Hello all,

We sell tools and kits to hobby woodworkers and small sign makers. They keep asking for a benchtop CNC gantry router to carve and engrave boards of wood, MDF and plastic. We expect to sell 300 a year. It should be a middle-priced machine: price counts, but it has to cut cleanly. Buyers assemble it at home with hand tools; anything that needs a press can be done before it ships.

The cutter should travel at least 700 x 700 mm across the bed and 65 mm up and down. Boards up to 35 mm thick must pass under the gantry. We want 83 mm/s across the bed and 25 mm/s vertically. A cut in wood pushes sideways with up to 50 N, and the cutter should then give way by less than 0.5 mm anywhere on the bed. Our clamps use M6 screws, so please provide M6 points no more than 150 mm apart.

The whole machine, with everything that moves, must stay within 1,300 x 1,300 mm of bench and 400 mm of height, not counting the lead to the control box. Two people must be able to lift it, so keep it under 30 kg. It will stand indoors, in wood dust.

It has to take our air-cooled spindle: round body 52 mm across, 48 V, 300 W, 12,000 rpm, ER11 chuck. Some buyers will fit a bigger one later, so allow for 1 kg more there.

Our control box is fixed. It has four stepper drivers (24 V, 2.8 A a phase), the 48 V spindle supply and three 12 V inputs for limit switches. No mains may reach the machine.

Materials, processes and suppliers are up to you.

Regards,
Product manager, workshop machines

## Design

## What 50 N at the cutter asks for

The cutter's tip works between 1 and 76 mm above the bed. At its lowest it is 150 mm under the beam's axis, so 50 N also twists the beam with 7.5 N m. That twist isn't worked out yet; each 0.001 rad moves the tip by 0.15 mm. The 0.5 mm limit, not strength, sizes the beam and rails.

I estimate the masses at 6.3 kg for the gantry, 3.5 kg for the carriage and 1.6 kg for the slide with its spindle. With 1 kg spare, 12.4 kg moves along Y.

## A 1,000 mm frame around the travel

The carriage is 122 mm wide and runs between posts 922 mm apart, face to face: 800 mm of travel. The gantry plates are 136 mm long at the stops and have 933 mm: 797 mm. The frame is bolted, because the buyer builds it.

| Choice | Taken | Alternative | Why it loses |
|---|---|---|---|
| X and Y drive | Fixed belt, pulley climbs along it | Tr8 x 8 screws | At 83 mm/s a screw turns 10.4 rev/s. With 1 m between bearings and a 5.5 mm root it whirls at about 10.7 |
| Y motors | One each side | One side only | 50 N at 880 mm from the driven rail is 44 N m, which only wheels 116 mm apart would resist |
| Beam | Two 20 x 60 profiles, screwed together | One, or two left loose | 0.88 or 0.44 mm of bending, against 0.13 |
| Guides | V wheels in the profile's own grooves | Ground linear rails | Extra bought rails, which need straight seats |
| Z motor | Behind the screw, on a short belt | Above the screw, on a coupling | It would reach over the edge of the spindle's fan, and stand higher and further forward |

## Two thin profiles that bend as one

One 20 x 60 profile has 437 mm² of section and about 17,650 mm⁴ about its weak axis. Two screwed together have 2 x (17,650 + 437 x 10²) = about 123,000 mm⁴. Over 1,013 mm, 50 N bends them 50 x 1,013³ / (48 x 70,000 x 123,000) = 0.13 mm. Eight M5 screws tie them. Their heads are sunk in the rear profile, because the carriage's rear plate passes 1.5 mm away.

The side rails are the softer link. Each takes about 25 N of an X force. At mid-length that is 0.42 mm if the ends turn freely, and about 0.11 mm if the corner plates hold them fully.

## Thirty wheels, and a way to set them

Seven wheels on each gantry plate, twelve on the carriage and four on the slide all use one acetal tyre, 24 mm across, on two sealed 625 bearings. On each axis one row sits on fixed spacers. The other sits on eccentrics with 0.6 mm of throw, which a spanner turns to take out play.

## Pull and push against need

All four motors are NEMA 23, 1.26 N m, and I count on half of that while they run, but on only a quarter at the Z screw's 12.5 rev/s. A 16-tooth pulley of 3 mm pitch has a 7.64 mm pitch radius: 630 / 7.64 = 82 N.

| Axis | Needed | Available |
|---|---|---|
| X | 50 N cut + 6.1 kg x 0.5 m/s² = 53 N, plus friction | 82 N |
| Y, nearer motor | 46 N of the cut + at most 6 N = 52 N, plus friction | 82 N |
| Z | 2.6 kg = 26 N, plus plunging | 315 x 2π / 2 x 0.2 = 198 N |

The speeds ask for only 1.7 rev/s on the belts. The single-start screw turns at 25 / 2 = 12.5 rev/s, where the motor pulls less. But even at 20% efficiency, 26 N takes only 26 x 2 / (2π x 0.2) = 41 N mm.

The belt lies in the profile's top slot and passes under one wheel, over the pulley and under the next. At each end six teeth lie in a grooved steel jaw under the anchor. A stainless keeper stops them from lifting.

## The Z unit

A 200 mm length of the same profile stands on two dowels in the carriage's front plate. A 104 mm wide slide runs in front of it on four wheels, with 75 mm of stroke. The screw turns in a 688 bearing at each end. The motor stands within 1 mm of the beam's centre plane, so its weight doesn't hang forward.

The clamp body sits on dowels, which keep the spindle square to the slide. Six spare M5 holes take the clamps of larger spindles.

## Bed and clamping points

Four 12 mm MDF panels lie on members that run under every row of their screws. Each has 25 M6 inserts on a 100 x 95 mm grid. The widest gap, across the middle joint, is 120 mm. Inserts and screw heads lie deep enough for the bed to be skimmed by 1.5 mm.

## Pieces and processes at 300 a year

I plan no tooling at this volume, so flat parts are laser cut, round parts turned and profiles bought as stock.

| Pieces | Material | Process |
|---|---|---|
| Rails, sills, members, beams, Z rail | 6063-T6 V-slot | Sawn; cores tapped where screws enter; rear beam and Z rail also machined |
| Corner plates, 2.5 mm | DC01 steel | Laser, folded, powder coated |
| Gantry and carriage plates, 4 mm | S235 steel | Laser, tapped, powder coated |
| Guards, chain shelf, chain brackets | 5052-H32 | Laser, folded |
| Chain tray, belt anchors, Z adapter | 5052-H32 | Laser; anchors tapped, adapter counterbored |
| Bed panels | MDF | Routed |
| Z plates, slide, clamp, stop posts | 6061-T6 | Milled |
| Spacers | 6061-T6 | Turned |
| Eccentrics, lock collars | 303 stainless | Turned |
| Wheel tyres | Acetal | Turned, each flank in one chucking with the bearing seat under it |
| Belt jaws; keepers | 11SMnPb30; 304 | Milled; laser |
| Limit boards; pads | FR4; acetal | Etched; laser |

Motors, pulleys, belts, lead screw with nut, bearings, cable chains, switches, inserts and fasteners are bought.

## Switches, cables and the box

Each axis has two roller switches in series on one input. A cam passes along each switch and never meets it head on. X and Y trip 8 mm before their stops; braking from 83 mm/s at 0.5 m/s² takes 83² / (2 x 500) = 6.9 mm.

The Y motors face each other and share step signals, so one phase of the left motor is crossed in its plug. Two chains of 45 mm bend radius carry the cables. The left X post stops the carriage before its chain runs out. Nothing on the machine exceeds 48 V.

## Order of assembly and service

1. Build the base, then add corner plates, tray, bed and guards.
2. Build the carriage and Z unit, slide the beams through, fit the X posts, close the ends with the gantry plates, and fit the X belt.
3. Slide the side rails through the gantry's wheels, lower the whole between the corner plates and screw it fast. Once the plates close the rails' ends, the wheels can't go on.
4. Set the eccentrics, Y posts and Y belts; fit clamp, spindle, chains and loom.

The guards overlap the outer bed screws, so they come off before a panel does. A new Z belt means lifting off the Z head.

## Check against the brief

| Target | Verdict |
|---|---|
| Travel 700 x 700 x 65 mm | Met: 800 x 797 x 75 between the stops, about 784 x 781 x 69 between the switches |
| Boards of 35 mm | Met: about 43 mm under the Z foot and its wires |
| 83 and 25 mm/s | Met on force if friction stays under 82 - 53 = 29 N on X and 82 - 52 = 30 N at each Y motor; to be tested, Z at the screw's 12.5 rev/s |
| Under 0.5 mm at 50 N | Not shown: 0.13 mm is the beam's bending alone, and the rails' side bending is 0.11 to 0.42 mm. Twist, wheels and belts add to these. The sums for X and Y must be finished, then tested; above 0.5 mm, the side rails must be wider or the beam stiffer |
| Clean cuts | To be tested in wood, MDF and plastic |
| M6 points within 150 mm | Met: 120 at most |
| 1,300 x 1,300 x 400 mm | Met: 1,133 wide, about 1,145 deep, 348 high. The Y chain's bend stands behind the frame at the rear stop |
| Under 30 kg | Estimated at 28 to 29: 11.4 moving, 6.6 of frame profiles, 8 to 8.6 of MDF, 2.3 of sheet parts and fasteners; to be weighed |
| 52 mm spindle, 1 kg spare | Met on fit and motor force; holding the extra 1 kg without current is to be tested |
| Control box, no mains | Met on 48 V at most, four 2.8 A motors and three inputs; the drivers' stepping awaits your answer |
| Hand tools | Met, with bearings and dowels pressed in beforehand |
| Wood dust | To be tested: bearings are sealed, but grooves, belts, lead screw and limit boards are open. If they clog, they need wipers and covers |
| Middle price | Not costed: we need your target price and quotes, with the 9,000 wheel tyres a year also priced as mouldings |

Trade-offs I accept:

- Only the right gantry plate has Y switches, so homing doesn't square the gantry. The user draws it against the front posts with the power off.
- As set, the cutter stops 1 mm above the bed. To cut through, the spindle is slid down in its clamp.
Two more points stay open:

- A full motor step is 48 / 200 = 0.24 mm on X and Y, so the drivers must microstep. Please confirm that yours do, and that two can share step signals.
- At low speed the Z screw can press with 1,260 x 2π / 2 x 0.2 = 792 N or more before its motor slips. A wrong zero can break the cutter and dent the screw's bearings. Z needs a weaker motor, or bearings rated for that push.

One thing I don't accept is a slide that sinks. Z has no brake, so without current only friction and the motor's detent hold the slide, and if it sinks it can push the cutter into a hand. A four-start Tr8 x 8 screw climbs 8 mm in a turn of π x 7 = 22 mm, and holds by friction alone only if the coefficient is above 0.35. The single-start Tr8 x 2 taken here needs 0.09, and acetal on steel has about 0.2. Before release it must be tested at 25 mm/s and, without current, with the heavier spindle.

design.py (build123d, millimetres) builds the pieces and their assembly, and ends with product, the parts list, where each made piece names the folder of its shop programs. Its other words: bodies: what moves as one, the first standing still; joins: how the copies of a body hold; joints: a tree, each at 0 in the pose drawn; stops: copies that meet at the end of a range; couples: gears, screws, belts and cables; followers: pushed along until they touch; order: each copy with the way it comes from, and how far; show: about six seconds of the product at work; slings: cloth or cord fast to two bodies; yearly: how many are made in a year; spec: the ratings, loads, sizes and flows of such a product; drives: what moves each axis; tools: tool points with their payload; harnesses: wires and cables with their ends, holds and runs, cut to length. Part 1 of 3:

FILE: design.py
"""Benchtop three-axis gantry router on a 1000 x 1000 frame: belts on X and Y, a lead screw on Z, a 52 mm DC spindle."""
import math

from build123d import *


X, Y, Z = Vector(1, 0, 0), Vector(0, 1, 0), Vector(0, 0, 1)
SIDES = (-1, 1)
ON_BASE = (Align.CENTER, Align.CENTER, Align.MIN)

# Metric screws and nuts
PITCH = {3: 0.5, 4: 0.7, 5: 0.8, 6: 1}
CLEAR = {3: 3.4, 4: 4.5, 5: 5.5}
BUTTON_HEAD = {3: (5.7, 1.65, 2), 4: (7.6, 2.2, 2.5), 5: (9.5, 2.75, 3)}  # ISO 7380: across, high, key
CAP_HEAD = {4: (7, 4, 3), 5: (8.5, 5, 4)}  # ISO 4762: across, high, key
LOCK_NUT = {3: (5.5, 2.4, 4), 5: (8, 4.7, 6.2)}  # ISO 10511: across flats, hexagon, whole height
M4_NUT = (7, 3.2)  # ISO 4032: across flats, high
SET_SCREW_D, SET_SCREW_L = 3, 3
DOWEL_D, DOWEL_L, DOWEL_PRESS, DOWEL_SLIP, DOWEL_SLOT = 4, 12, 3.98, 4.05, 1  # ISO 2338 m6 and its reamed holes; the second of a pair stands in a slot
WASHER_D, WASHER_T = 12, 1
PLAIN_WASHER = {4: (4.3, 9, 0.8), 5: (5.3, 10, 1)}  # ISO 7089: bore, across, thick
SPRING_WASHER = {4: (7.6, 0.9), 5: (9.2, 1.2)}  # DIN 127 B: across, thick
SLOT_NUTS = {"M5 slot nut": (5, 3.5, 1.5, 1.8), "M3 slot nut": (3, 3.5, 1.5, 2.2)}  # thread, under and over the shoulders, grams
SLOT_NUT_L, SLOT_NUT_W, NUT_NOSE = 8, 10, 6  # the nose is the rib that stands in the slot's throat
HEAD_ROOM = 11  # a counterbore for an M5 head or its washer

# V-slot profile, 20 series
CELL = 20
SLOT = [(4.6, 0), (3.1, 1.5), (3.1, 1.8), (5.5, 1.8), (5.5, 3.5), (3, 6)]  # half width and depth, from mouth to floor
LIP, SLOT_DEPTH = SLOT[2][1], SLOT[-1][1]
VOID = [(8.2, 2.7), (6, 2.7), (2.7, 6)]  # a quarter of the hollow between two cores
PROFILE_R, CORE_D, END_TAP = 1.5, 4.2, 15
END_BREAK = 1  # the outer end edges clear the fold of the corner plates

# Frame and bed
FRAME = 1000
RAIL_X = (FRAME - CELL) / 2
INSIDE = FRAME - 2 * CELL
RAIL_Z, SILL_Z = 100, 20
RAIL_TOP, SILL_TOP = RAIL_Z + 1.5 * CELL, SILL_Z + CELL
FRAME_SLOTS = [SILL_Z - CELL / 2, SILL_Z + CELL / 2, RAIL_Z - CELL, RAIL_Z, RAIL_Z + CELL]
BEARER_Y = FRAME / 4  # under the middle screws of the bed panels
ANGLE_LEG, ANGLE_W, ANGLE_T, ANGLE_HOLE = 28, 19, 3, 17
CORNER_T, CORNER_R = 2.5, 1.5
CORNER_EDGE = [(63, 0), (63, 43), (31, 101), (31, RAIL_TOP)]  # from the outer corner, and high
CORNER_FLANGE, CORNER_FLANGE_HOLE = 26, 16
CORNER_FOOT = [1.5 * CELL, 2.5 * CELL]  # screws into the cross member, from the frame's side
PANEL_W, PANEL_L, BED_T, SEAM = INSIDE / 2, FRAME / 2, 12, 0.6
BED_TOP = CELL + BED_T
BED_HOLES = [(100 * i, 95 * j) for i in range(-2, 3) for j in range(-2, 3)]
BED_HOLE_D, BED_MOUTH_D = 9, 11
BED_SCREWS = [(i * (PANEL_W / 2 - 24), j * (PANEL_L - CELL) / 2) for i in SIDES for j in (-1, 0, 1)]
BED_SCREW_D, BED_CBORE_D, BED_CBORE = CLEAR[5], HEAD_ROOM, 5.5  # on its washer, at 0.5 N m, a screw presses the board with 9 MPa
INSERT_D, INSERT_L, INSERT_FLANGE, INSERT_RIM, INSERT_KEY, INSERT_SOCKET = 12, 8.8, 14, 1.2, 6.2, 4
INSERT_SEAT_D, INSERT_SEAT = 15, 1.4  # the flanges are sunk in the underside, clear of the bearers
GUARD_T, GUARD_FOOT, GUARD_H, GUARD_L = 1.5, 23, 49, 998
GUARD_SCREWS = [(13, 316 * (k - 1.5)) for k in range(4)]
GUARD_EYES = [(40, s * 482) for s in SIDES]
GUARD_HOLE_D, PILOT_D = 4.2, 2.5

# V wheels on two 625 bearings
WHEEL_D, WHEEL_W, WHEEL_CROWN = 24, 10.2, 5.3
PRELOAD = 0.05  # the eccentrics, drawn as set, press each tyre this far into its groove; it isn't drawn flattened
WHEEL_RIDE = WHEEL_D / 2 + WHEEL_CROWN / 2 - SLOT[0][0] - PRELOAD  # axle above the profile's face
TRACK = 1.5 * CELL + WHEEL_RIDE  # axle from the middle of a 60 mm profile
B625, B688 = (5, 8.5, 16, 5), (8, 10.6, 16, 5)  # bore, inner ring, outside, width
TYRE_SEAT, TYRE_RIB_D = 15.92, 14  # the rib between the bearings keeps the tyre on them
SHIM_T, SHIM_D, SCREW_SHIM_D = 1, 8, 10
HUB = B625[3] + SHIM_T / 2  # half the width over the inner rings
SPACER_D, SPACER_BORE, NOSE_D, NOSE_L = 10, 5.1, 8, 1
ECCENTRIC_AF, THROW, SPIGOT_D, SPIGOT_L, SPIGOT_HOLE = 10, 0.6, 7.9, 2.5, 8
AXLE_HOLE = 5.2
Y_SPACER, X_SPACER, Z_SPACER = 11, 6, 23
MID_SPACER = CELL - 2 * HUB

# NEMA 23 stepper
MOTOR_SIDE, MOTOR_L, MOTOR_FLANGE, MOTOR_CAP = 56.4, 56, 5, 10
MOTOR_HOLES = [(i * 47.14 / 2, j * 47.14 / 2) for i in SIDES for j in SIDES]
MOTOR_PILOT, MOTOR_PILOT_H, PILOT_HOLE = 38.1, 1.6, 38.5
SHAFT_D, SHAFT_L, SHAFT_FLAT, FLAT_L = 8, 21, 3.5, 15
ROTOR_D = 35
SOCKET_AT, SOCKET_H = -35, 8  # JST VH socket along the motor and above its side

# HTD 3M belts and pulleys
BELT_PITCH, BELT_W, BELT_T, BELT_BODY, BELT_CORD = 3, 6, 2.3, 1.2, 0.8  # the cord lies BELT_CORD under the back
BELT_TOOTH = [(-0.9, BELT_BODY), (-0.5, BELT_T), (0.5, BELT_T), (0.9, BELT_BODY)]
TEETH = 16
PITCH_R = TEETH * BELT_PITCH / (2 * math.pi)
PULLEY_R = PITCH_R + BELT_CORD - BELT_BODY
PULLEY_HUB_D, PULLEY_HUB, PULLEY_FLANGE_D, PULLEY_FLANGE, PULLEY_FACE = 15, 7, 18, 1, 7
PULLEY_L = PULLEY_HUB + 2 * PULLEY_FLANGE + PULLEY_FACE
PULLEY_MID = PULLEY_HUB + PULLEY_FLANGE + PULLEY_FACE / 2
BELT_WHEEL = 18  # the wheels that the belt passes under, to each side of the pulley
ANCHOR_L, ANCHOR_T, ANCHOR_SCREW, ANCHOR_SLOT = 26, 3, 7.5, (10, 4)
BELT_BEND, BELT_RAMP = 2.5, 20  # the back's radius up into an anchor, and its way from the slot's floor onto a jaw
JAW_REACH, JAW_TEETH, JAW_GROOVE = 22, 6, 2  # a jaw's tongue from the anchor's middle inward, and its grooves for HTD 3M teeth
JAW_LAND, JAW_FLOOR, JAW_KEEL, JAW_BEVEL = 3.7, 4.9, 5.7, 2.1  # depths under the profile's face, and the bevel that clears the slot's walls
JAW_GROOVES = [BELT_PITCH * (k + 1) - JAW_GROOVE / 2 - JAW_REACH for k in range(JAW_TEETH)]
KEEPER_T, KEEPER_END = 0.8, 3.7  # drawn up to the slot's lips, the jaw presses the belt 0.1 against the keeper
ANCHOR_SHIM = (6, 12, 0.5)  # DIN 988: bore, across, thick; seated on it, the inner screw stands 0.7 deep in the keeper's hole
X_TAIL, Y_TAIL = (46, 22), (45, 12)  # a belt's tip, beyond and above its profile

# Gantry
PLATE_T = 4
GANTRY_Y = -52  # the Y motors' axis
PLATE_X = RAIL_X + HUB + Y_SPACER
BEAM_L, BEAM_BEHIND, BEAM_Z = 2 * PLATE_X, 56, 183
BEAM_Y, BEAM_TOP = GANTRY_Y + BEAM_BEHIND, BEAM_Z + 1.5 * CELL
Y_MOTOR_Z, Y_WHEEL, GANTRY_HALF = 181, 58, 68
GANTRY_EDGE = [(-GANTRY_HALF, 49), (GANTRY_HALF, 49), (GANTRY_HALF, 129), (126, 129), (126, 145), (92, 145), (78, 160), (78, BEAM_TOP), (-30, BEAM_TOP), (-GANTRY_HALF, 149)]
Y_UPPER = [(u, RAIL_Z + TRACK) for u in (-Y_WHEEL, -BELT_WHEEL, BELT_WHEEL, Y_WHEEL)]
Y_LOWER = [(u, RAIL_Z - TRACK) for u in (-Y_WHEEL, 0, Y_WHEEL)]
BEAM_CORES = [(BEAM_BEHIND + i * CELL / 2, BEAM_Z + j * CELL) for i in SIDES for j in (-1, 0, 1)]
BEAM_TIES = [(s * CELL, 260 * (k - 1.5)) for k in range(4) for s in SIDES]  # screws that make the two profiles bend as one: up, and along

# Carriage
CARRIAGE_X = 36
CARRIAGE_HALF, CARRIAGE_H, X_WHEEL, X_MOTOR_UP = 61, 104, 51, 74
CARRIAGE_GAP = CELL / 2 + HUB + X_SPACER  # each plate from the middle of the beam
REAR_FACE = BEAM_Y + CARRIAGE_GAP + PLATE_T
REAR_EDGE = [(CARRIAGE_HALF, -CARRIAGE_H / 2), (CARRIAGE_HALF, 56), (31, 102)]
X_UPPER = [(u, TRACK) for u in (-X_WHEEL, -BELT_WHEEL, BELT_WHEEL, X_WHEEL)]
X_LOWER = [(s * X_WHEEL, -TRACK) for s in SIDES]
ADAPTER_T, ADAPTER_PLAY, ADAPTER_CBORE = 5, 6.5, 2
RAIL_ROWS = (24, -44)  # the slide uncovers one row of the Z rail's screws at each end of its stroke
RAIL_SCREWS, RAIL_DOWELS = [(s * CELL, v) for s in SIDES for v in RAIL_ROWS], [(CELL / 2, v) for v in RAIL_ROWS]
ADAPTER_FACE = BEAM_Y - CARRIAGE_GAP - PLATE_T - ADAPTER_T

# Z unit
Z_RAIL_L, Z_RAIL_FOOT, Z_RAIL_Y = 200, 86, ADAPTER_FACE - CELL / 2
Z_RAIL_TOP = Z_RAIL_FOOT + Z_RAIL_L
Z_RAIL_UP = Z_RAIL_FOOT + Z_RAIL_L / 2 - BEAM_Z  # its middle above the carriage's
NOTCH_W, NOTCH_H, NOTCH_R = 21, 22, 4.5  # the Z belt's way through the profile
Z_PLATE_T = 6
TOP_W, TOP_FRONT, TOP_REAR, FOOT_W, FOOT_FRONT = 70, 30, 72, 54, 34
HEAD_CBORE_D, HEAD_CBORE = 10, 3
FOOT_TIE = (-21, -14)  # eye for a cable tie
SCREW_AHEAD, SCREW_D, SCREW_L, LEAD = 19, 8, 210, 2  # Tr8 x 2, a single start, which holds the slide by friction
SCREW_Y = Z_RAIL_Y - SCREW_AHEAD
SEAT_D, SEAT_DEPTH, SEAT_EYE, LEAD_IN = 15.99, 4, 13, 0.3  # a light press seat (N7) for a 688 bearing, which the screw holds on the shoulder
Z_BELT_L = 168
Z_CENTRES = (Z_BELT_L - TEETH * BELT_PITCH) / 2
Z_MOTOR_BEHIND = Z_CENTRES - SCREW_AHEAD
Z_TAKE_UP, NUT_RECESS = 3, (12.6, 7.2)  # the motor is pulled back in slots with 80 N to tighten the belt; its nuts slide in recesses
COLLAR_D, COLLAR_BORE, COLLAR_L = 15, 8.05, 7
COLLAR_SCREW_D, COLLAR_SCREW_L, COLLAR_SCREWS = 4, 4, (X, -Y)
NUT_W, NUT_H, NUT_DEEP, NUT_SCREW = 28, 20, 17, 9
SLIDE_Z, SLIDE_W, SLIDE_H, SLIDE_WEB, SLIDE_DEEP, SLIDE_FLANGE = 181, 104, 100, 6, 23, 4.5
SLIDE_FACE = Z_RAIL_Y - HUB - Z_SPACER - SLIDE_WEB
NUT_FRONT = SLIDE_FACE + SLIDE_WEB - SCREW_Y
Z_WHEEL = 35
Z_FIXED, Z_SET = ([(s * TRACK, j * Z_WHEEL) for j in SIDES] for s in SIDES)
NUT_SCREWS = [(s * NUT_SCREW, (SLIDE_H - NUT_H) / 2) for s in SIDES]
SPARE_HOLES = [(s * 42, j * 15) for s in SIDES for j in (-1, 0, 1)]  # M5, for the clamps of larger spindles

# Spindle and clamp
SPINDLE_D, SPINDLE_AHEAD = 52, 34
SPINDLE_Y = SLIDE_FACE - SPINDLE_AHEAD
CLAMP_W, CLAMP_H, CLAMP_GAP = 72, 52, 1
CAP_EDGE = [(CLAMP_W / 2, 18), (26.5, 18), (26.5, 23.2), (10, 32)]  # half the cap, across and ahead of the spindle
CLAMP_ROW = 15
CLAMP_SCREWS = [(i * 31, j * CLAMP_ROW) for i in SIDES for j in SIDES]
CLAMP_MOUNTS, MOUNT_GRIP = [(i * 20, j * CLAMP_ROW) for i in SIDES for j in SIDES], 10  # sunk in the seat, where a key reaches them once the spindle is out
CLAMP_DOWELS, CLAMP_DOWEL_IN = [(s * 30, 0) for s in SIDES], 7  # they set the spindle square to the slide
CLAMP_TAP, TAP_RUN_OUT = 13, 2
SPINDLE_FOOT = 140  # set so, the cutter stops 1 over the bed; the spindle slides down in its clamp to cut through
CAN_L, RING_L, FAN_L, FAN_D = 113, 4, 26, 50
BRUSH_Z = 94  # the leads leave the can this far above its foot
CHUCK_D, CHUCK_TOP, CHUCK_L, CHUCK_THREAD_D, CHUCK_THREAD = 16, -3, 25, 14, 10  # ER11, M14 x 0.75
CHUCK_END = CHUCK_TOP - CHUCK_L - CHUCK_THREAD
COLLET_D, COLLET_SMALL, COLLET_IN, COLLET_OUT = 11, 7.4, 13, 3
CUTTER_D, CUTTER_L, CUTTER_POINT, TIP_Z = 3.175, 36, 6, 78

# Travel and limit switches
POST_W, POST_RAMP, POST_FOOT_W, POST_FOOT = 10, 2, 15, 4  # a post's foot spans the slot's mouth, and a ramp leads the switch's roller onto its side
Y_POST, Y_POST_L = 20, 10
Y_POST_AT = FRAME / 2 + CORNER_T - CORNER_FLANGE - Y_POST_L / 2  # backed by the corner plates, the posts of both rails stand abreast
X_POST, X_POST_L, X_POST_SCREWS = 15, 20, [(s * 5, 0) for s in SIDES]
X_POSTS_AT = (-461, 481)  # the left one stops the carriage before its chain runs out
Y_RANGE = [s * (Y_POST_AT - Y_POST_L / 2 - GANTRY_HALF) - GANTRY_Y for s in SIDES]
X_RANGE = [at - s * (X_POST_L / 2 + CARRIAGE_HALF) - CARRIAGE_X for s, at in zip(SIDES, X_POSTS_AT)]
Z_PULLEY_TOP = Z_RAIL_TOP + SEAT_DEPTH - B688[3] - SHIM_T
Z_RANGE = [Z_RAIL_FOOT - SLIDE_Z + SLIDE_H / 2, Z_PULLEY_TOP - PULLEY_L - COLLAR_L - SLIDE_Z - SLIDE_H / 2]
SWITCH_L, SWITCH_H, SWITCH_T, LEVER_L, LEVER_W, LEVER_LIFT, LEVER_SWING = 12.8, 6.5, 5.8, 10.8, 3.2, 12.5, 10.5
LEVER_HINGE, ROLLER_D, ROLLER_RISE = (-LEVER_L / 2, 0.3), 4.8, 3.4
SWITCH_PINS, PIN_HOLE = [(5.08 * k, -8) for k in (-1, 0, 1)], 1.2
# A cam passes along a switch's top, from the hinge's end, and never meets it head on. The roller stands 8.4 out, trips at 7 and bottoms at 6.5.
# X and Y trip 8 before their stops and brake from 83 mm/s in 6.9; Z trips 3 before and brakes from 25 mm/s in 0.6, all at 0.5 m/s2
CAM_GAP, ROLLER_AT = 6.75, 5.2  # the cam above the switch's top, and the pressed roller from the switch's middle
BOARD_X, BOARD_Y, BOARD_T = (-7.5, 34.5), (-10.5, 5), 1.6  # the switch's top lies on y = 0, the socket's mouth at the far end
BOARD_ROW, BOARD_SLOT = 6.25, (6, 3.2)  # each board is set toward its cam until the lamp goes out, and 0.3 more
BOARD_HOLES = [(10.5, -BOARD_ROW), (19, -BOARD_ROW)]
BOARD_OUT, EAR_W = 14, 10  # a switch's middle beyond its plate's edge, and the plate's ear for the outer screw
PAD_L, PAD_W, PAD_T = 16, 11, 3
BOARD_UP = POST_W / 2 + CAM_GAP  # a switch's top above the middle of its post
Z_CAM_D, Z_CAM_PAST = 14, 1  # the slide's upper left spacer is the cam of both Z switches; at a stop it is this far past the roller

# Cable chains and what carries them
LINK, LINK_TURN, CHAIN_W, CHAIN_H, CHAIN_WALL, CHAIN_BAR, CHAIN_PIN = 18, 22.5, 27, 17, 1.5, 10, 4
BEND_LINKS = round(180 / LINK_TURN) - 1
CHAIN_RISE = LINK / math.tan(math.radians(LINK_TURN / 2))
END_SCREW, END_SCREW_SIDE, END_FLOOR, END_TIE = 15, 7.5, 21, 27  # along an end link from its pin, but the second to each side of its middle
X_LINKS, Y_LINKS = (40, 12), (20, 15)  # in the lower and the upper run
TRAY_T, TRAY_W, TRAY_L, TRAY_FRONT = 3, 72, 500, -52
TRAY_SCREWS = [TRAY_FRONT + 15, TRAY_FRONT + TRAY_L / 2, TRAY_FRONT + TRAY_L - 15]
TRAY_SPARE = 435  # a second pair of holes, for a chain that is led forward
EARTH_AT = (517, -20)
Y_CHAIN = Vector(538, -30, SILL_TOP + TRAY_T + CHAIN_H / 2)  # pin of the fixed end
Y_CHAIN_END = Y_CHAIN + Y * LINK * (Y_LINKS[0] - Y_LINKS[1]) + Z * CHAIN_RISE
X_CHAIN = Vector(452, BEAM_Y + 53.5, 156)
X_CHAIN_END = X_CHAIN - X * LINK * (X_LINKS[0] - X_LINKS[1]) + Z * CHAIN_RISE
SHELF_T, SHELF_FRONT, SHELF_BACK, SHELF_LIP, SHELF_TAB = 2, 14, 18, 17, 17
SHELF_TAB_BACK, SHELF_LIP_SHORT, SHELF_WINDOW = 12, 8, 12
APRON_L, APRON_H, APRON_RELIEF = 910, 30, 3  # a fold down the shelf's front, so that it bears a hand
SHELF_TOP = X_CHAIN.Z - CHAIN_H / 2
SHELF_SCREWS = [(-7.5, -11), (5.5, -11)]  # from the chain's middle, and below the shelf's face
SHELF_TIES, TIE_SLOT, TIE_SLOT_UP = [-485 + 134 * k for k in range(8)], (6, 2.5), 9
BRACKET_T = 3
Y_BRACKET_Z = Y_CHAIN_END.Z - CHAIN_H / 2 - BRACKET_T
X_BRACKET_Z = X_CHAIN_END.Z - CHAIN_H / 2 - BRACKET_T
Y_BRACKET_FOLD, X_BRACKET_FOLD = (76, 106), (31, 66)
Y_BRACKET_FOOT, Y_BRACKET_LEG = [(10, 76), (15, 91), (42, 91), (42, 106)], [(18, 76), (22, 57), (60, 57), (60, 76), (22, 106)]
X_BRACKET_FOOT, X_BRACKET_LEG = [(16, 31), (20, 66), (42, 66), (42, 80), (10, 80), (10, 66)], [(31, 31), (31, 44), (10, 66)]
Y_BRACKET_SCREWS = BEAM_CORES[3:5]
X_BRACKET_SCREWS = [(-47, 67), (-37, 77)]
PLUGS = {"Motor plug": (4, 5.08), "Spindle plug": (3, 5.08), "Limit plug": (6, 3.81)}  # poles and pitch
PLUG_H, PLUG_L, PLUG_ROW, PLUG_REACH, PLUG_FAN = 15, 18, Vector(610, -430, 0), 80, 19  # the plugs for the control box lie in a fan beside the frame

# Tapped holes of the two motor plates
GANTRY_M4 = [(u, Y_MOTOR_Z + v) for u, v in MOTOR_HOLES] + [(X_CHAIN.Y - GANTRY_Y + u, SHELF_TOP + v) for u, v in SHELF_SCREWS]
REAR_M4 = [(u, X_MOTOR_UP + v) for u, v in MOTOR_HOLES] + X_BRACKET_SCREWS
GANTRY_M3, REAR_M3 = ([(s * (edge + BOARD_OUT - x), post + BOARD_UP + BOARD_ROW) for s in SIDES for x, _ in BOARD_HOLES]
                      for edge, post in ((GANTRY_HALF, RAIL_Z), (CARRIAGE_HALF, 0)))

# The work: a board with a peony carved in a sunken field; the relief is drawn by its lines
WORK_W, WORK_L, WORK_T, WORK_Y = 530, 448, 18, -194
FIELD_W, FIELD_L, FIELD_DEPTH, FIELD_R = 434, 378, 2, 3.5
WORK_HOLES, WORK_HOLE_D = [(169 * (k - 1.5), s * 198) for k in range(4) for s in SIDES], 9
GROOVE_W, GROOVE_DEPTH, PETALS = 2, 2, 7
BLOSSOMS = [(-146, -2, 33), (-192, 8, 15), (18, -114, 18), (23, -148, 15), (-2, -167, 14)]  # middle and radius
PEONY = [  # strokes, each a row of three-point arcs
    [(-2, 68), (-4, 36), (16, 17), (34, 28), (37, 52)], [(14, 96), (25, 86), (38, 79)], [(14, 111), (36, 102), (43, 83), (59, 52), (33, 23), (52, -1), (90, 1)],
    [(21, 14), (2, -9), (-42, 1)], [(-20, 15), (-4, 13), (11, 16)], [(-54, 31), (-48, 19), (-37, 8)],
    [(-42, 7), (-76, 36), (-58, 71), (-52, 63), (-44, 59), (-35, 71), (-38, 82), (-24, 79), (-9, 82)],
    [(-57, 50), (-54, 41), (-47, 34), (-34, 40), (-25, 50), (-16, 45), (-6, 44)], [(-16, 94), (-8, 82), (-4, 70), (9, 74), (14, 90)],
    [(-2, 104), (-20, 97), (-36, 94), (-62, 88), (-76, 71), (-91, 75), (-99, 87), (-91, 104), (-66, 110), (-54, 132), (-32, 136), (-22, 127), (-18, 112)],
    [(-48, 100), (-28, 109), (-2, 108), (6, 111), (14, 111)], [(-18, 134), (4, 145), (36, 141), (60, 132), (58, 116), (46, 112), (36, 104)],
    [(2, 168), (12, 158), (18, 146)], [(-2, 132), (-4, 122), (-1, 112)], [(9, 132), (10, 121), (16, 111)], [(-45, 119), (-42, 112), (-35, 107)],
    [(-58, 108), (-55, 101), (-49, 97)], [(-70, 100), (-67, 93), (-61, 89)], [(58, 116), (73, 84), (60, 60)], [(50, 100), (51, 88), (58, 79)],
    [(60, 53), (70, 59), (81, 61)], [(-48, 182), (-59, 162), (-44, 140), (-40, 162), (-48, 182)], [(-28, 166), (-34, 150), (-22, 134), (-20, 152), (-28, 166)],
    [(-73, 146), (-64, 135), (-48, 138), (-60, 147), (-73, 146)], [(102, 112), (93, 76), (109, 31), (111, 74), (102, 112)],
    [(150, 27), (116, 23), (90, 8), (100, -5), (106, -21), (134, -20), (152, 4), (166, 12), (176, 26), (152, 46), (116, 54)], [(109, 16), (115, 6), (126, -2)],
    [(127, 26), (129, 35), (135, 41)], [(48, -1), (54, -18), (54, -34), (68, -72), (94, -100)],
    [(100, -14), (117, -58), (107, -113), (94, -111), (86, -105), (62, -104), (46, -91), (28, -77), (28, -54)], [(55, -31), (70, -25), (86, -23)],
    [(62, -52), (76, -49), (91, -50)], [(59, -56), (53, -64), (51, -72)], [(67, -72), (64, -82), (65, -92)],
    [(-40, -30), (-42, -48), (-32, -62), (-22, -75), (-9, -85), (0, -61), (20, -49), (32, -44), (39, -36)], [(-6, -89), (12, -66), (37, -47)],
    [(2, -14), (11, -25), (23, -31), (35, -16), (40, 2)], [(-1, -15), (-7, -26), (-8, -38)], [(-22, -26), (-25, -35), (-24, -44)],
    [(-10, -12), (-26, -25), (-46, -28), (-54, -20), (-63, -16), (-62, -2), (-52, 7)],
    [(-40, -58), (-51, -84), (-30, -121), (-16, -113), (-1, -110), (13, -91), (16, -68)], [(-20, -79), (-30, -94), (-35, -110)], [(-41, -79), (-31, -76), (-21, -78)],
    [(-74, 20), (-97, 2), (-102, -26)], [(-102, -32), (-79, -33), (-56, -51), (-50, -58), (-42, -55)], [(-111, -35), (-86, -42), (-62, -55)],
    [(-74, 21), (-92, 16), (-107, 23), (-102, 42), (-107, 61), (-86, 64), (-70, 52)], [(-107, 28), (-126, 27), (-139, 39), (-124, 49), (-104, 44)],
    [(158, 88), (166, 72), (186, 74), (178, 92), (158, 88)], [(170, 64), (140, 59), (123, 76), (136, 83), (154, 72)],
    [(132, 88), (124, 106), (142, 126), (138, 104), (148, 83)], [(148, 116), (149, 100), (158, 88)], [(154, 104), (166, 108), (170, 95)],
    [(182, 92), (196, 95), (202, 76), (195, 69), (186, 70)], [(192, 64), (206, 62), (211, 76)], [(176, 64), (182, 52), (194, 48)], [(174, 54), (186, 37), (207, 45)],
    [(165, 54), (168, 40), (179, 29)], [(150, -8), (155, -32), (167, -53)], [(158, -10), (162, -21), (174, -12), (169, -3), (158, -10)],
    [(118, -33), (131, -33), (143, -37)], [(42, -92), (47, -108), (49, -124), (52, -140), (62, -136), (60, -124), (49, -124)],
    [(40, -148), (42, -156), (46, -160), (50, -169), (57, -164), (53, -157), (46, -160)],
]


# ---------------------------------------------------------------- sketches and features that pieces share

def outline(corners, radius=0, holes=(), keep=0):
    """A polygon with rounded corners (but for the first `keep`), less holes given as (diameter, places)."""
    with BuildSketch() as sketch:
        turn = sum(a[0] * b[1] - a[1] * b[0] for a, b in zip(corners, [*corners[1:], corners[0]]))
        Polygon(*(corners if turn > 0 else corners[::-1]), align=None)
        if radius:
            fillet([v for v in sketch.vertices() if all(math.dist((v.X, v.Y), c) > 0.01 for c in corners[:keep])], radius)
        for d, places in holes:
            with Locations(*places):
                Circle(d / 2, mode=Mode.SUBTRACT)
    return sketch.sketch


def box_corners(x0, x1, y0, y1):
    return [(x0, y0), (x1, y0), (x1, y1), (x0, y1)]


def both_halves(half):
    return [*half, *[(-x, y) for x, y in half[::-1]]]


def thrown(axles):
    """The holes of eccentrics, which stand at the middle of their throw."""
    return [(u + THROW, v) for u, v in axles]


def turned(section):
    """A solid of revolution about z from (radius, height) corners."""
    with BuildPart() as part:
        with BuildSketch(Plane.XZ):
            add(outline(section))
        revolve(axis=Axis.Z)
    return part.part


def ring(bore, outside, length):
    return turned(box_corners(bore / 2, outside / 2, 0, length))


def leg(start, fold, edge, holes):
    """One flat of a folded angle: x from the outer corner, y along the fold."""
    return outline([(start, fold[1]), (start, fold[0]), *edge], 2, holes, keep=2)


def folded(foot, upright, fold, t, r):
    """An angle folded along y, its outer corner on the y axis: the foot lies along x, the upright along z."""
    with BuildPart() as angle:
        with BuildSketch(Plane.XZ.offset(-fold[1])):
            with Locations((r + t, r + t)):
                Circle(r + t)
                Circle(r, mode=Mode.SUBTRACT)
            Rectangle(r + t, r + t, align=Align.MIN, mode=Mode.INTERSECT)
        extrude(amount=fold[1] - fold[0])
        extrude(foot, amount=t, dir=Z)
        extrude(Plane((0, 0, 0), x_dir=Z, z_dir=-X) * upright, amount=t, dir=X)
    return angle.part


def tapped_blind(d, depth):
    """The room of a blind thread down from z = 0, with its core hole's run-out."""
    core = (d - PITCH[d]) / 2
    return turned([(0, 0), (d / 2, 0), (d / 2, -depth), (core, -depth), (core, -depth - TAP_RUN_OUT), (0, -depth - TAP_RUN_OUT)])


def dowel_holes(places):
    """A hole for the first dowel, and for the second a slot that points at it."""
    first, second = map(Vector, places)
    with BuildSketch() as holes:
        with Locations(first):
            Circle(DOWEL_SLIP / 2)
        SlotCenterPoint(second, second + (second - first).normalized() * DOWEL_SLOT / 2, DOWEL_SLIP)
    return holes.sketch


def on(origin, z=Z, x=None):
    """The place whose z axis, and x axis if it matters, point as given."""
    return Plane(Vector(origin), x_dir=x or (Y if abs(z.X) > 0.5 else X), z_dir=z).location


# ---------------------------------------------------------------- profiles

def cores(cells):
    return [((k - (cells - 1) / 2) * CELL, 0) for k in range(cells)]


def profile_section(cells):
    slot = outline(both_halves([(w, CELL / 2 - depth) for w, depth in SLOT]))
    void = outline(both_halves([(y, -x) for x, y in VOID] + [(y, x) for x, y in VOID[::-1]]))
    with BuildSketch() as section:
        RectangleRounded(cells * CELL, CELL, PROFILE_R)
        with Locations(*cores(cells)):
            Circle(CORE_D / 2, mode=Mode.SUBTRACT)
        for places, turn in ((cores(cells), 0), (cores(cells), 180), (cores(cells)[:1], 90), (cores(cells)[-1:], -90)):
            with Locations(*places):
                add(slot, rotation=turn, mode=Mode.SUBTRACT)
        for place in cores(cells - 1):
            with Locations(place):
                add(void, mode=Mode.SUBTRACT)
    return section.sketch


def profile(cells, length, tapped=(), broken=False):
    """A length of V-slot along z, about its middle; `tapped` cores take M5 at both ends."""
    with BuildPart() as bar:
        extrude(Plane.XY.offset(-length / 2) * profile_section(cells), amount=length)
        for s in SIDES:
            if tapped:
                with Locations(*[(x, y, s * (length - END_TAP) / 2) for x, y in tapped]):
                    Cylinder(2.5, END_TAP, mode=Mode.SUBTRACT)
            if broken:
                with Locations((0, CELL / 2, s * length / 2)):
                    Box(cells * CELL, END_BREAK * math.sqrt(2), END_BREAK * math.sqrt(2), rotation=(45, 0, 0), mode=Mode.SUBTRACT)
    return bar.part


def make_side_rail():
    return profile(3, FRAME, cores(3), broken=True)


def make_sill():
    return profile(2, FRAME, cores(2), broken=True)


def make_cross_member():
    return profile(1, INSIDE)


def make_middle_bearer():
    return profile(2, INSIDE)


def make_beam():
    return profile(3, BEAM_L, cores(3))


def make_rear_beam():
    with BuildPart() as beam:
        add(make_beam())
        with Locations(*[on((x, -CELL / 2, z), -Y) for x, z in BEAM_TIES]):
            CounterBoreHole(CLEAR[5] / 2, HEAD_ROOM / 2, SLOT_DEPTH)
    return beam.part


def make_z_rail():
    notch = outline(box_corners(-NOTCH_W / 2, NOTCH_W / 2, Z_RAIL_L / 2 - NOTCH_H, Z_RAIL_L / 2 + 2 * NOTCH_R), NOTCH_R)
    with BuildPart() as rail:
        add(profile(3, Z_RAIL_L, cores(3)[::2]))
        extrude(Plane.XZ * notch, amount=CELL, both=True, mode=Mode.SUBTRACT)
        with Locations(*[on((x, -CELL / 2, v - Z_RAIL_UP), -Y) for x, v in RAIL_SCREWS]):
            CounterBoreHole(CLEAR[5] / 2, HEAD_ROOM / 2, SLOT_DEPTH)
        extrude(Plane.XZ * dowel_holes([(x, v - Z_RAIL_UP) for x, v in RAIL_DOWELS]), amount=CELL / 2, dir=Y, mode=Mode.SUBTRACT)
    return rail.part


# ---------------------------------------------------------------- frame and bed

def corner_legs():
    fold, start = (0, RAIL_TOP), CORNER_R + CORNER_T
    screws = [(CORNER_T + CELL / 2, z) for z in FRAME_SLOTS] + [(CORNER_T + u, CELL / 2) for u in CORNER_FOOT]
    face = leg(start, fold, CORNER_EDGE, [(CLEAR[5], screws)])
    flange = leg(start, fold, [(CORNER_FLANGE, z) for z in fold], [(CLEAR[5], [(CORNER_FLANGE_HOLE, z) for z in FRAME_SLOTS])])
    return face, flange, fold, CORNER_T, CORNER_R


def make_corner_plate_right():
    """Right, as seen from outside the frame's end."""
    return folded(*corner_legs())


def make_corner_plate_left():
    with BuildPart() as plate:
        add(make_corner_plate_right())
        mirror(about=Plane.XZ, mode=Mode.REPLACE)
    return plate.part


def guard_pilots():
    """Pilot holes along a panel's outer edge, from the panel's middle."""
    return [(PANEL_W / 2 - u, y - PANEL_L / 2) for u, y in GUARD_SCREWS if y > 0]


def panel_outline():
    return outline(box_corners((SEAM - PANEL_W) / 2, (PANEL_W - SEAM) / 2, (SEAM - PANEL_L) / 2, (PANEL_L - SEAM) / 2))


def make_bed_panel_left():
    """Left, as seen from the nearer end of the frame."""
    with BuildPart() as panel:
        extrude(panel_outline(), amount=-BED_T)
        with Locations(*BED_HOLES):
            CounterSinkHole(BED_HOLE_D / 2, BED_MOUTH_D / 2, counter_sink_angle=90)
        with Locations(*[on((*hole, -BED_T), -Z) for hole in BED_HOLES]):
            Hole(INSERT_SEAT_D / 2, INSERT_SEAT)
        with Locations(*BED_SCREWS):
            CounterBoreHole(BED_SCREW_D / 2, BED_CBORE_D / 2, BED_CBORE)
        with Locations(*guard_pilots()):
            Hole(PILOT_D / 2)
    return panel.part


def make_bed_panel_right():
    with BuildPart() as panel:
        add(make_bed_panel_left())
        mirror(about=Plane.YZ, mode=Mode.REPLACE)
    return panel.part


def guard_legs():
    fold = (-GUARD_L / 2, GUARD_L / 2)
    foot = leg(2 * GUARD_T, fold, [(GUARD_FOOT, y) for y in fold], [(GUARD_HOLE_D, GUARD_SCREWS)])
    wall = leg(2 * GUARD_T, fold, [(GUARD_H, y) for y in fold], [(GUARD_HOLE_D, GUARD_EYES)])
    return foot, wall, fold, GUARD_T, GUARD_T


def make_side_guard():
    return folded(*guard_legs())


def make_chain_tray():
    holes = [(CLEAR[5], [(CELL / 2, y) for y in TRAY_SCREWS] + [(EARTH_AT[0] - INSIDE / 2, EARTH_AT[1])]),
             (CLEAR[3], [(Y_CHAIN.X - INSIDE / 2 + s * END_SCREW_SIDE, y) for y in (Y_CHAIN.Y - END_SCREW, TRAY_SPARE) for s in SIDES])]
    with BuildPart() as tray:
        extrude(outline(box_corners(0, TRAY_W, TRAY_FRONT, TRAY_FRONT + TRAY_L), 2, holes), amount=TRAY_T)
    return tray.part


def anchor_blank():
    with BuildSketch() as blank:
        RectangleRounded(ANCHOR_L, CELL, 1.5)
        SlotOverall(*ANCHOR_SLOT, rotation=90, mode=Mode.SUBTRACT)
        with Locations((ANCHOR_SCREW, 0)):
            Circle(CLEAR[5] / 2, mode=Mode.SUBTRACT)
    return blank.sketch


def make_belt_anchor():
    """It lies on the profile at z = 0, x outward. The outer screw clamps it and the jaw to the slot's lips; the inner one pegs the keeper."""
    with BuildPart() as anchor:
        extrude(anchor_blank(), amount=ANCHOR_T)
        with Locations((-ANCHOR_SCREW, 0)):
            Hole(2.5)
    return anchor.part


def make_belt_jaw():
    """A slot nut with a grooved tongue, in which six teeth of the belt lie"""
    half, nut_start, rib = SLOT_NUT_W / 2, ANCHOR_SCREW - SLOT_NUT_L / 2, SLOT_NUTS["M5 slot nut"][2]
    section = [(half - JAW_BEVEL, -JAW_KEEL), (half, JAW_BEVEL - JAW_KEEL), (half, -LIP), (NUT_NOSE / 2, -LIP), (NUT_NOSE / 2, rib - LIP)]
    with BuildPart() as jaw:
        extrude(Plane.YZ.offset(-JAW_REACH) * outline(both_halves(section)), amount=JAW_REACH + nut_start + SLOT_NUT_L)
        with BuildSketch(Plane.XZ):
            add(outline(box_corners(-JAW_REACH, nut_start, -JAW_LAND, 0)))
            with Locations(*[(x, 0) for x in JAW_GROOVES]):
                Rectangle(JAW_GROOVE, 2 * JAW_FLOOR)
            add(outline(box_corners(JAW_GROOVES[-1] + BELT_PITCH - JAW_GROOVE / 2, nut_start, -JAW_FLOOR, 0)))  # room for the belt's bend
        extrude(amount=half, both=True, mode=Mode.SUBTRACT)
        with Locations((ANCHOR_SCREW, 0)):
            Hole(2.5)
    return jaw.part


def make_belt_keeper():
    """A strip under the slot's lips that keeps the belt's teeth in the jaw; the inner screw's tip holds it by its hole"""
    with BuildPart() as keeper:
        extrude(outline(box_corners(-JAW_REACH, -KEEPER_END, -SLOT_NUT_W / 2, SLOT_NUT_W / 2), 1, [(CLEAR[5], [(-ANCHOR_SCREW, 0)])]), amount=KEEPER_T)
    return keeper.part


def carving():
    """The middle lines of the grooves, as three points of an arc each."""
    arcs = [stroke[k:k + 3] for stroke in PEONY for k in range(0, len(stroke) - 1, 2)]
    for x, y, r in BLOSSOMS:
        for k in range(PETALS):
            for s in SIDES:
                petal = [Vector(u * r, s * v * r).rotate(Axis.Z, 360 * k / PETALS) for u, v in ((0.25, 0), (0.65, 0.17), (1, 0))]
                arcs.append([(x + p.X, y + p.Y) for p in petal])
    return arcs


def make_workpiece():
    grooves = [SlotArc(Edge.make_three_point_arc(*arc), GROOVE_W).face() for arc in carving()]
    with BuildPart() as board:
        with BuildSketch():
            Rectangle(WORK_W, WORK_L)
        extrude(amount=-WORK_T)
        with Locations(*WORK_HOLES):
            Hole(WORK_HOLE_D / 2)
        with BuildSketch():
            RectangleRounded(FIELD_W, FIELD_L, FIELD_R)
        extrude(amount=-FIELD_DEPTH, mode=Mode.SUBTRACT)
        with BuildSketch(Plane.XY.offset(-FIELD_DEPTH)):
            add(grooves)
        extrude(amount=GROOVE_DEPTH, dir=-Z, mode=Mode.SUBTRACT)
    return board.part


# ---------------------------------------------------------------- wheels and spacers

def tyre_section():
    seat, w, flank = TYRE_SEAT / 2, WHEEL_W / 2, (WHEEL_W - WHEEL_CROWN) / 2
    half = [(TYRE_RIB_D / 2, SHIM_T / 2), (seat, SHIM_T / 2), (seat, w - LEAD_IN), (seat + LEAD_IN, w), (WHEEL_D / 2 - flank, w), (WHEEL_D / 2, WHEEL_CROWN / 2)]
    return [*half, *[(r, -z) for r, z in half[::-1]]]


def make_wheel_tyre():
    return turned(tyre_section())


def spacer(length, d=SPACER_D):
    """It stands on its plate at z = 0; the nose bears on the inner ring alone."""
    return turned([(SPACER_BORE / 2, 0), (d / 2, 0), (d / 2, length - NOSE_L), (NOSE_D / 2, length), (SPACER_BORE / 2, length)])


def eccentric(length):
    """A spacer whose spigot lies off its bore: a spanner on it moves the wheel into the groove."""
    with BuildPart() as part:
        with BuildSketch():
            RegularPolygon(ECCENTRIC_AF / 2, 6, major_radius=False)
        extrude(amount=length)
        add(turned([(0, 0), (NOSE_D / 2 + length, 0), (NOSE_D / 2, length), (0, length)]), mode=Mode.INTERSECT)
        with Locations((THROW, 0, 0)):
            add(turned([(0, 0), (SPIGOT_D / 2, 0), (SPIGOT_D / 2, LEAD_IN - SPIGOT_L), (SPIGOT_D / 2 - LEAD_IN, -SPIGOT_L), (0, -SPIGOT_L)]))
        Hole(SPACER_BORE / 2)
    return part.part


def make_y_spacer():
    return spacer(Y_SPACER)


def make_x_spacer():
    return spacer(X_SPACER)


def make_z_spacer():
    return spacer(Z_SPACER)


def make_z_cam_spacer():
    return spacer(Z_SPACER, Z_CAM_D)


def make_middle_spacer():
    return ring(SPACER_BORE, NOSE_D, MID_SPACER)


def make_y_eccentric():
    return eccentric(Y_SPACER)


def make_x_eccentric():
    return eccentric(X_SPACER)


def make_z_eccentric():
    return eccentric(Z_SPACER)


def post_outlines(length):
    """The foot and the stem of a stop post; its nose points along x."""
    with BuildSketch() as stem:
        Rectangle(length, POST_W)
        chamfer(stem.vertices().group_by(Axis.X)[-1], POST_RAMP)
    return outline(box_corners(-length / 2, length / 2, -POST_FOOT_W / 2, POST_FOOT_W / 2)), stem.sketch


def stop_post(high, length, screws):
    """Its side is the cam of a limit switch, and its nose stops the plate that carries the switch."""
    foot, stem = post_outlines(length)
    with BuildPart() as post:
        extrude(foot, amount=POST_FOOT)
        extrude(stem, amount=high)
        with Locations(*screws):
            Hole(CLEAR[5] / 2)
    return post.part


def make_y_stop_post():
    return stop_post(Y_POST, Y_POST_L, [(0, 0)])


def make_x_stop_post():
    return stop_post(X_POST, X_POST_L, X_POST_SCREWS)


# ---------------------------------------------------------------- gantry and carriage

def drilled_plate(blank, holes):
    with BuildPart() as plate:
        extrude(blank, amount=PLATE_T)
        for d, places in holes:
            with Locations(*places):
                Hole(d / 2)
    return plate.part


def with_ears(plate, screws):
    """A plate's outline with an ear round each limit board's pair of screws."""
    with BuildSketch() as blank:
        add(plate)
        for outer, inner in zip(screws[::2], screws[1::2]):
            SlotCenterPoint(inner, outer, EAR_W)
    return blank.sketch


def gantry_blank():
    return with_ears(outline(GANTRY_EDGE, 4, [(AXLE_HOLE, Y_UPPER), (CLEAR[5], BEAM_CORES), (PILOT_HOLE, [(0, Y_MOTOR_Z)])]), GANTRY_M3)


def make_gantry_plate():
    return drilled_plate(gantry_blank(), [(SPIGOT_HOLE, thrown(Y_LOWER)), (4, GANTRY_M4), (3, GANTRY_M3)])


def carriage_outline(holes):
    return outline(box_corners(-CARRIAGE_HALF, CARRIAGE_HALF, -CARRIAGE_H / 2, CARRIAGE_H / 2), 8, holes)


def front_blank():
    return carriage_outline([(AXLE_HOLE, X_UPPER)])


def make_carriage_front_plate():
    return drilled_plate(front_blank(), [(SPIGOT_HOLE, thrown(X_LOWER)), (5, RAIL_SCREWS), (DOWEL_PRESS, RAIL_DOWELS)])


def rear_blank():
    return with_ears(outline(both_halves(REAR_EDGE), 8, [(AXLE_HOLE, X_UPPER), (PILOT_HOLE, [(0, X_MOTOR_UP)])]), REAR_M3)


def make_carriage_rear_plate():
    return drilled_plate(rear_blank(), [(SPIGOT_HOLE, thrown(X_LOWER)), (4, REAR_M4), (3, REAR_M3)])


def make_z_adapter():
    with BuildPart() as plate:
        extrude(carriage_outline([(CLEAR[5], RAIL_SCREWS), (CLEAR[4], RAIL_DOWELS), (HEAD_ROOM, X_UPPER[1:3])]), amount=-ADAPTER_T)
        for d, places in ((CLEAR[5], X_UPPER[::3]), (ADAPTER_PLAY, thrown(X_LOWER))):
            with Locations(*places):
                CounterBoreHole(d / 2, HEAD_ROOM / 2, ADAPTER_CBORE)
    return plate.part


def shelf_flats():
    """Floor, rear lip, one end tab and the apron; the last three are drawn up or down from the floor's upper face."""
    end, bend = BEAM_L / 2, 2 * SHELF_T
    lip_end, window, relief = end - SHELF_LIP_SHORT, X_CHAIN.X + END_TIE, APRON_L / 2 + APRON_RELIEF
    with BuildSketch() as floor:
        add(outline(both_halves([(relief, bend - SHELF_FRONT), (relief, -SHELF_FRONT), (end - bend, -SHELF_FRONT), (end - bend, SHELF_TAB_BACK),
                                 (lip_end, SHELF_TAB_BACK), (lip_end, SHELF_BACK - bend)]),
                    holes=[(CLEAR[3], [(X_CHAIN.X + END_SCREW, s * END_SCREW_SIDE) for s in SIDES])]))
        with Locations((window, 0)):  # room for the tie round the chain's tongue
            RectangleRounded(SHELF_WINDOW, SHELF_WINDOW, 2, mode=Mode.SUBTRACT)
    with BuildSketch() as lip:
        add(outline(box_corners(-lip_end, lip_end, SHELF_T, SHELF_LIP - SHELF_T), 2, keep=2))
        with Locations(*[(x, TIE_SLOT_UP) for x in SHELF_TIES]):
            SlotOverall(*TIE_SLOT, mode=Mode.SUBTRACT)
    tab = outline(box_corners(-SHELF_FRONT, SHELF_TAB_BACK, -bend, -SHELF_TAB), 2, [(CLEAR[4], SHELF_SCREWS)], keep=2)
    apron = outline(box_corners(-APRON_L / 2, APRON_L / 2, -bend, -APRON_H), 2, keep=2)
    return floor.sketch, lip.sketch, tab, apron


def make_chain_shelf():
    floor, lip, tab, apron = shelf_flats()
    end, bend = BEAM_L / 2, 2 * SHELF_T
    with BuildPart() as shelf:
        extrude(floor, amount=-SHELF_T)
        back, ends = shelf.faces().sort_by(Axis.Y)[-1], shelf.faces().sort_by(Axis.X)
        revolve(back, Axis((0, SHELF_BACK - bend, SHELF_T), X), 90)
        extrude(Plane.XZ.offset(-SHELF_BACK) * lip, amount=SHELF_T)
        for s, edge in zip(SIDES, (ends[0], ends[-1])):
            revolve(edge, Axis((s * (end - bend), 0, -bend), Y * s), 90)
            extrude(Plane.YZ.offset(s * end) * tab, amount=SHELF_T, dir=X * -s)
        front = Plane.XZ.offset(SHELF_FRONT - bend) * outline(box_corners(-APRON_L / 2, APRON_L / 2, -SHELF_T, 0))
        revolve(front, Axis((0, bend - SHELF_FRONT, -bend), X), 90)
        extrude(Plane.XZ.offset(SHELF_FRONT) * apron, amount=SHELF_T, dir=Y)
    return shelf.part


def y_bracket_legs():
    chain = [(Y_CHAIN.X - PLATE_X - PLATE_T + s * END_SCREW_SIDE, Y_CHAIN_END.Y - END_SCREW - GANTRY_Y) for s in SIDES]
    foot = leg(2 * BRACKET_T, Y_BRACKET_FOLD, Y_BRACKET_FOOT, [(CLEAR[3], chain)])
    upright = leg(2 * BRACKET_T, Y_BRACKET_FOLD, Y_BRACKET_LEG, [(CLEAR[5], [(z - Y_BRACKET_Z, u) for u, z in Y_BRACKET_SCREWS])])
    return foot, upright, Y_BRACKET_FOLD, BRACKET_T, BRACKET_T


def make_y_chain_bracket():
    return folded(*y_bracket_legs())


def x_bracket_legs():
    chain = [(X_CHAIN.Y - REAR_FACE + s * END_SCREW_SIDE, CARRIAGE_X - X_CHAIN_END.X - END_SCREW) for s in SIDES]
    foot = leg(2 * BRACKET_T, X_BRACKET_FOLD, X_BRACKET_FOOT, [(CLEAR[3], chain)])
    upright = leg(2 * BRACKET_T, X_BRACKET_FOLD, X_BRACKET_LEG, [(CLEAR[4], [(BEAM_Z + v - X_BRACKET_Z, -u) for u, v in X_BRACKET_SCREWS])])
    return foot, upright, X_BRACKET_FOLD, BRACKET_T, BRACKET_T


def make_x_chain_bracket():
    return folded(*x_bracket_legs())


# ---------------------------------------------------------------- Z unit

def bearing_seat():
    """The room of a 688 bearing down from z = 0, with its lead-in and the eye under it."""
    r = SEAT_D / 2
    return turned([(0, 0), (r + LEAD_IN, 0), (r, -LEAD_IN), (r, -SEAT_DEPTH), (SEAT_EYE / 2, -SEAT_DEPTH), (SEAT_EYE / 2, -Z_PLATE_T), (0, -Z_PLATE_T)])


def top_outline():
    return outline(box_corners(-TOP_W / 2, TOP_W / 2, -TOP_FRONT, TOP_REAR), 4)


def make_z_top_plate():
    with BuildPart() as plate:
        extrude(top_outline(), amount=Z_PLATE_T)
        with Locations(on((0, -SCREW_AHEAD, 0), -Z)):
            add(bearing_seat(), mode=Mode.SUBTRACT)
        with Locations(*[(x, y, Z_PLATE_T) for x, y in cores(3)[::2]]):
            CounterBoreHole(CLEAR[5] / 2, HEAD_CBORE_D / 2, HEAD_CBORE)
        with BuildSketch(), Locations((0, Z_MOTOR_BEHIND)):
            SlotCenterToCenter(Z_TAKE_UP, PILOT_HOLE, rotation=90)
            with Locations(*MOTOR_HOLES):
                SlotCenterToCenter(Z_TAKE_UP, CLEAR[4], rotation=90)
        extrude(amount=Z_PLATE_T, mode=Mode.SUBTRACT)
        with BuildSketch(), Locations((0, Z_MOTOR_BEHIND)), Locations(*MOTOR_HOLES):
            SlotOverall(*NUT_RECESS, rotation=90)
        extrude(amount=M4_NUT[1], mode=Mode.SUBTRACT)
    return plate.part


def foot_outline():
    return outline(box_corners(-FOOT_W / 2, FOOT_W / 2, -FOOT_FRONT, CELL / 2), 6)


def make_z_foot_plate():
    with BuildPart() as plate:
        extrude(foot_outline(), amount=-Z_PLATE_T)
        with Locations((0, -SCREW_AHEAD)):
            add(bearing_seat(), mode=Mode.SUBTRACT)
        with Locations(*cores(3)[::2], FOOT_TIE):
            Hole(CLEAR[5] / 2)
    return plate.part

def make_z_slide():
    """A channel with its front face on z = 0."""
    with BuildPart() as slide:
        with BuildSketch():
            Rectangle(SLIDE_W, SLIDE_H)
        extrude(amount=-SLIDE_DEEP)
        with BuildSketch(Plane.XY.offset(-SLIDE_WEB)):
            Rectangle(SLIDE_W - 2 * SLIDE_FLANGE, SLIDE_H)
        extrude(amount=-SLIDE_DEEP, mode=Mode.SUBTRACT)
        for d, places in ((AXLE_HOLE, Z_FIXED), (SPIGOT_HOLE, [(u, v + THROW) for u, v in Z_SET]), (CLEAR[5], NUT_SCREWS), (5, CLAMP_MOUNTS + SPARE_HOLES)):
            with Locations(*places):
                Hole(d / 2)
        extrude(dowel_holes(CLAMP_DOWELS), amount=SLIDE_WEB, dir=-Z, mode=Mode.SUBTRACT)
    return slide.part


def make_lock_collar():
    with BuildPart() as collar:
        add(ring(COLLAR_BORE, COLLAR_D, COLLAR_L))
        with Locations(*[on((0, 0, COLLAR_L / 2), way) for way in COLLAR_SCREWS]):
            Cylinder(COLLAR_SCREW_D / 2, COLLAR_D, align=ON_BASE, mode=Mode.SUBTRACT)
    return collar.part


def clamp_body_outline():
    return outline(box_corners(-CLAMP_W / 2, CLAMP_W / 2, CLAMP_GAP / 2, SPINDLE_AHEAD), holes=[(SPINDLE_D, [(0, 0)])])


def make_clamp_body():
    with BuildPart() as body:
        extrude(clamp_body_outline(), amount=CLAMP_H / 2, both=True)
        with Locations(*[on((x, CLAMP_GAP / 2, z), -Y) for x, z in CLAMP_SCREWS]):
            add(tapped_blind(4, CLAMP_TAP), mode=Mode.SUBTRACT)
        with Locations(*[on((x, 0, z), -Y) for x, z in CLAMP_MOUNTS]):
            CounterBoreHole(CLEAR[5] / 2, HEAD_CBORE_D / 2, SPINDLE_AHEAD - MOUNT_GRIP)
        with Locations(*[on((x, SPINDLE_AHEAD, z), Y) for x, z in CLAMP_DOWELS]):
            Hole(DOWEL_PRESS / 2, CLAMP_DOWEL_IN + 1)
    return body.part


def clamp_cap_outline(edge):
    return outline(both_halves([(CLAMP_W / 2, -CLAMP_GAP / 2), *[(x, -y) for x, y in edge]]), holes=[(SPINDLE_D, [(0, 0)])])


def make_clamp_cap():
    with BuildPart() as cap:
        extrude(clamp_cap_outline(CAP_EDGE), amount=CLAMP_H / 2, both=True)
        with Locations(*[on((x, 0, z), Y) for x, z in CLAMP_SCREWS]):
            Hole(CLEAR[4] / 2)
    return cap.part


def make_limit_board():
    with BuildPart() as board:
        with BuildSketch():
            add(outline(box_corners(*BOARD_X, *BOARD_Y), holes=[(PIN_HOLE, SWITCH_PINS)]))
            with Locations(*BOARD_HOLES):
                SlotOverall(*BOARD_SLOT, rotation=90, mode=Mode.SUBTRACT)
        extrude(amount=BOARD_T)
    return board.part


def make_mirrored_limit_board():
    """For the other end of an axis."""
    with BuildPart() as board:
        add(make_limit_board())
        mirror(about=Plane.XZ, mode=Mode.REPLACE)
    return board.part


def make_board_pad():
    """It keeps the board's solder joints off the metal; it lies about the middle between the two screws."""
    (first, _), (second, _) = BOARD_HOLES
    with BuildPart() as pad:
        with BuildSketch():
            RectangleRounded(PAD_L, PAD_W, 1.5)
            with GridLocations(second - first, 0, 2, 1):
                Circle(CLEAR[3] / 2, mode=Mode.SUBTRACT)
        extrude(amount=PAD_T)
    return pad.part


# ---------------------------------------------------------------- bought fasteners

def socket_screw(head, key, top):
    with BuildPart() as screw:
        add(head)
        with BuildSketch(Plane.XY.offset(top)):
            RegularPolygon(key / 2, 6, major_radius=False)
        extrude(amount=-0.6 * key, mode=Mode.SUBTRACT)
    return screw.part


def domed(d, length, across, high):
    with BuildPart() as blank:
        with BuildSketch(Plane.XZ):
            with BuildLine():
                Polyline((0.2 * across, high), (0, high), (0, -length), (d / 2, -length), (d / 2, 0), (across / 2, 0), (across / 2, 0.15 * high))
                RadiusArc((across / 2, 0.15 * high), (0.2 * across, high), -0.6 * across)
            make_face()
        revolve(axis=Axis.Z)
    return blank.part


def make_button_screw(d, length):
    across, high, key = BUTTON_HEAD[d]
    return socket_screw(domed(d, length, across, high), key, high)


def make_cap_screw(d, length):
    across, high, key = CAP_HEAD[d]
    return socket_screw(turned([(0, -length), (d / 2, -length), (d / 2, 0), (across / 2, 0), (across / 2, 0.9 * high), (0.45 * across, high), (0, high)]), key, high)


def make_set_screw(d, length):
    return socket_screw(turned(box_corners(0, d / 2, -length, 0)), d / 2, 0)


def make_dowel():
    with BuildPart() as pin:
        Cylinder(DOWEL_D / 2, DOWEL_L, align=ON_BASE)
        chamfer(pin.edges().filter_by(GeomType.CIRCLE), 0.4)
    return pin.part


def make_guard_screw():
    with BuildPart() as screw:
        add(domed(3.5, 9.5, 7, 2.6))
        with Locations((0, 0, 2.6)):
            Box(3.6, 0.8, 3, mode=Mode.SUBTRACT)
            Box(0.8, 3.6, 3, mode=Mode.SUBTRACT)
    return screw.part


def make_lock_nut(d):
    flats, hexagon, high = LOCK_NUT[d]
    with BuildPart() as nut:
        with BuildSketch():
            RegularPolygon(flats / 2, 6, major_radius=False)
        extrude(amount=hexagon)
        Cylinder(0.45 * flats, high, align=ON_BASE)
        Hole(d / 2)
    return nut.part


def make_m4_nut():
    with BuildPart() as nut:
        with BuildSketch():
            RegularPolygon(M4_NUT[0] / 2, 6, major_radius=False)
        extrude(amount=M4_NUT[1])
        Hole(2)
    return nut.part


def make_washer():
    return ring(5.3, WASHER_D, WASHER_T)


def make_plain_washer(d):
    return ring(*PLAIN_WASHER[d])


def make_spring_washer(d):
    """Pressed flat."""
    with BuildPart() as washer:
        add(ring(d + 0.1, *SPRING_WASHER[d]))
        Box(2 * d, 0.5, d, align=(Align.MIN, Align.CENTER, Align.CENTER), mode=Mode.SUBTRACT)
    return washer.part


def make_wheel_shim():
    return ring(SPACER_BORE, SHIM_D, SHIM_T)


def make_screw_shim():
    return ring(SCREW_D + 0.1, SCREW_SHIM_D, SHIM_T)


def make_anchor_shim():
    return ring(*ANCHOR_SHIM)


def make_slot_nut(name):
    """Its shoulders bear under the lips at z = 0; the slot runs along x."""
    d, under, over, _ = SLOT_NUTS[name]
    section = [(3.3, -under), (SLOT_NUT_W / 2, 1.7 - under), (SLOT_NUT_W / 2, 0), (NUT_NOSE / 2, 0), (NUT_NOSE / 2, over)]
    with BuildPart() as nut:
        extrude(Plane.YZ * outline(both_halves(section)), amount=SLOT_NUT_L / 2, both=True)
        Hole(d / 2)
    return nut.part
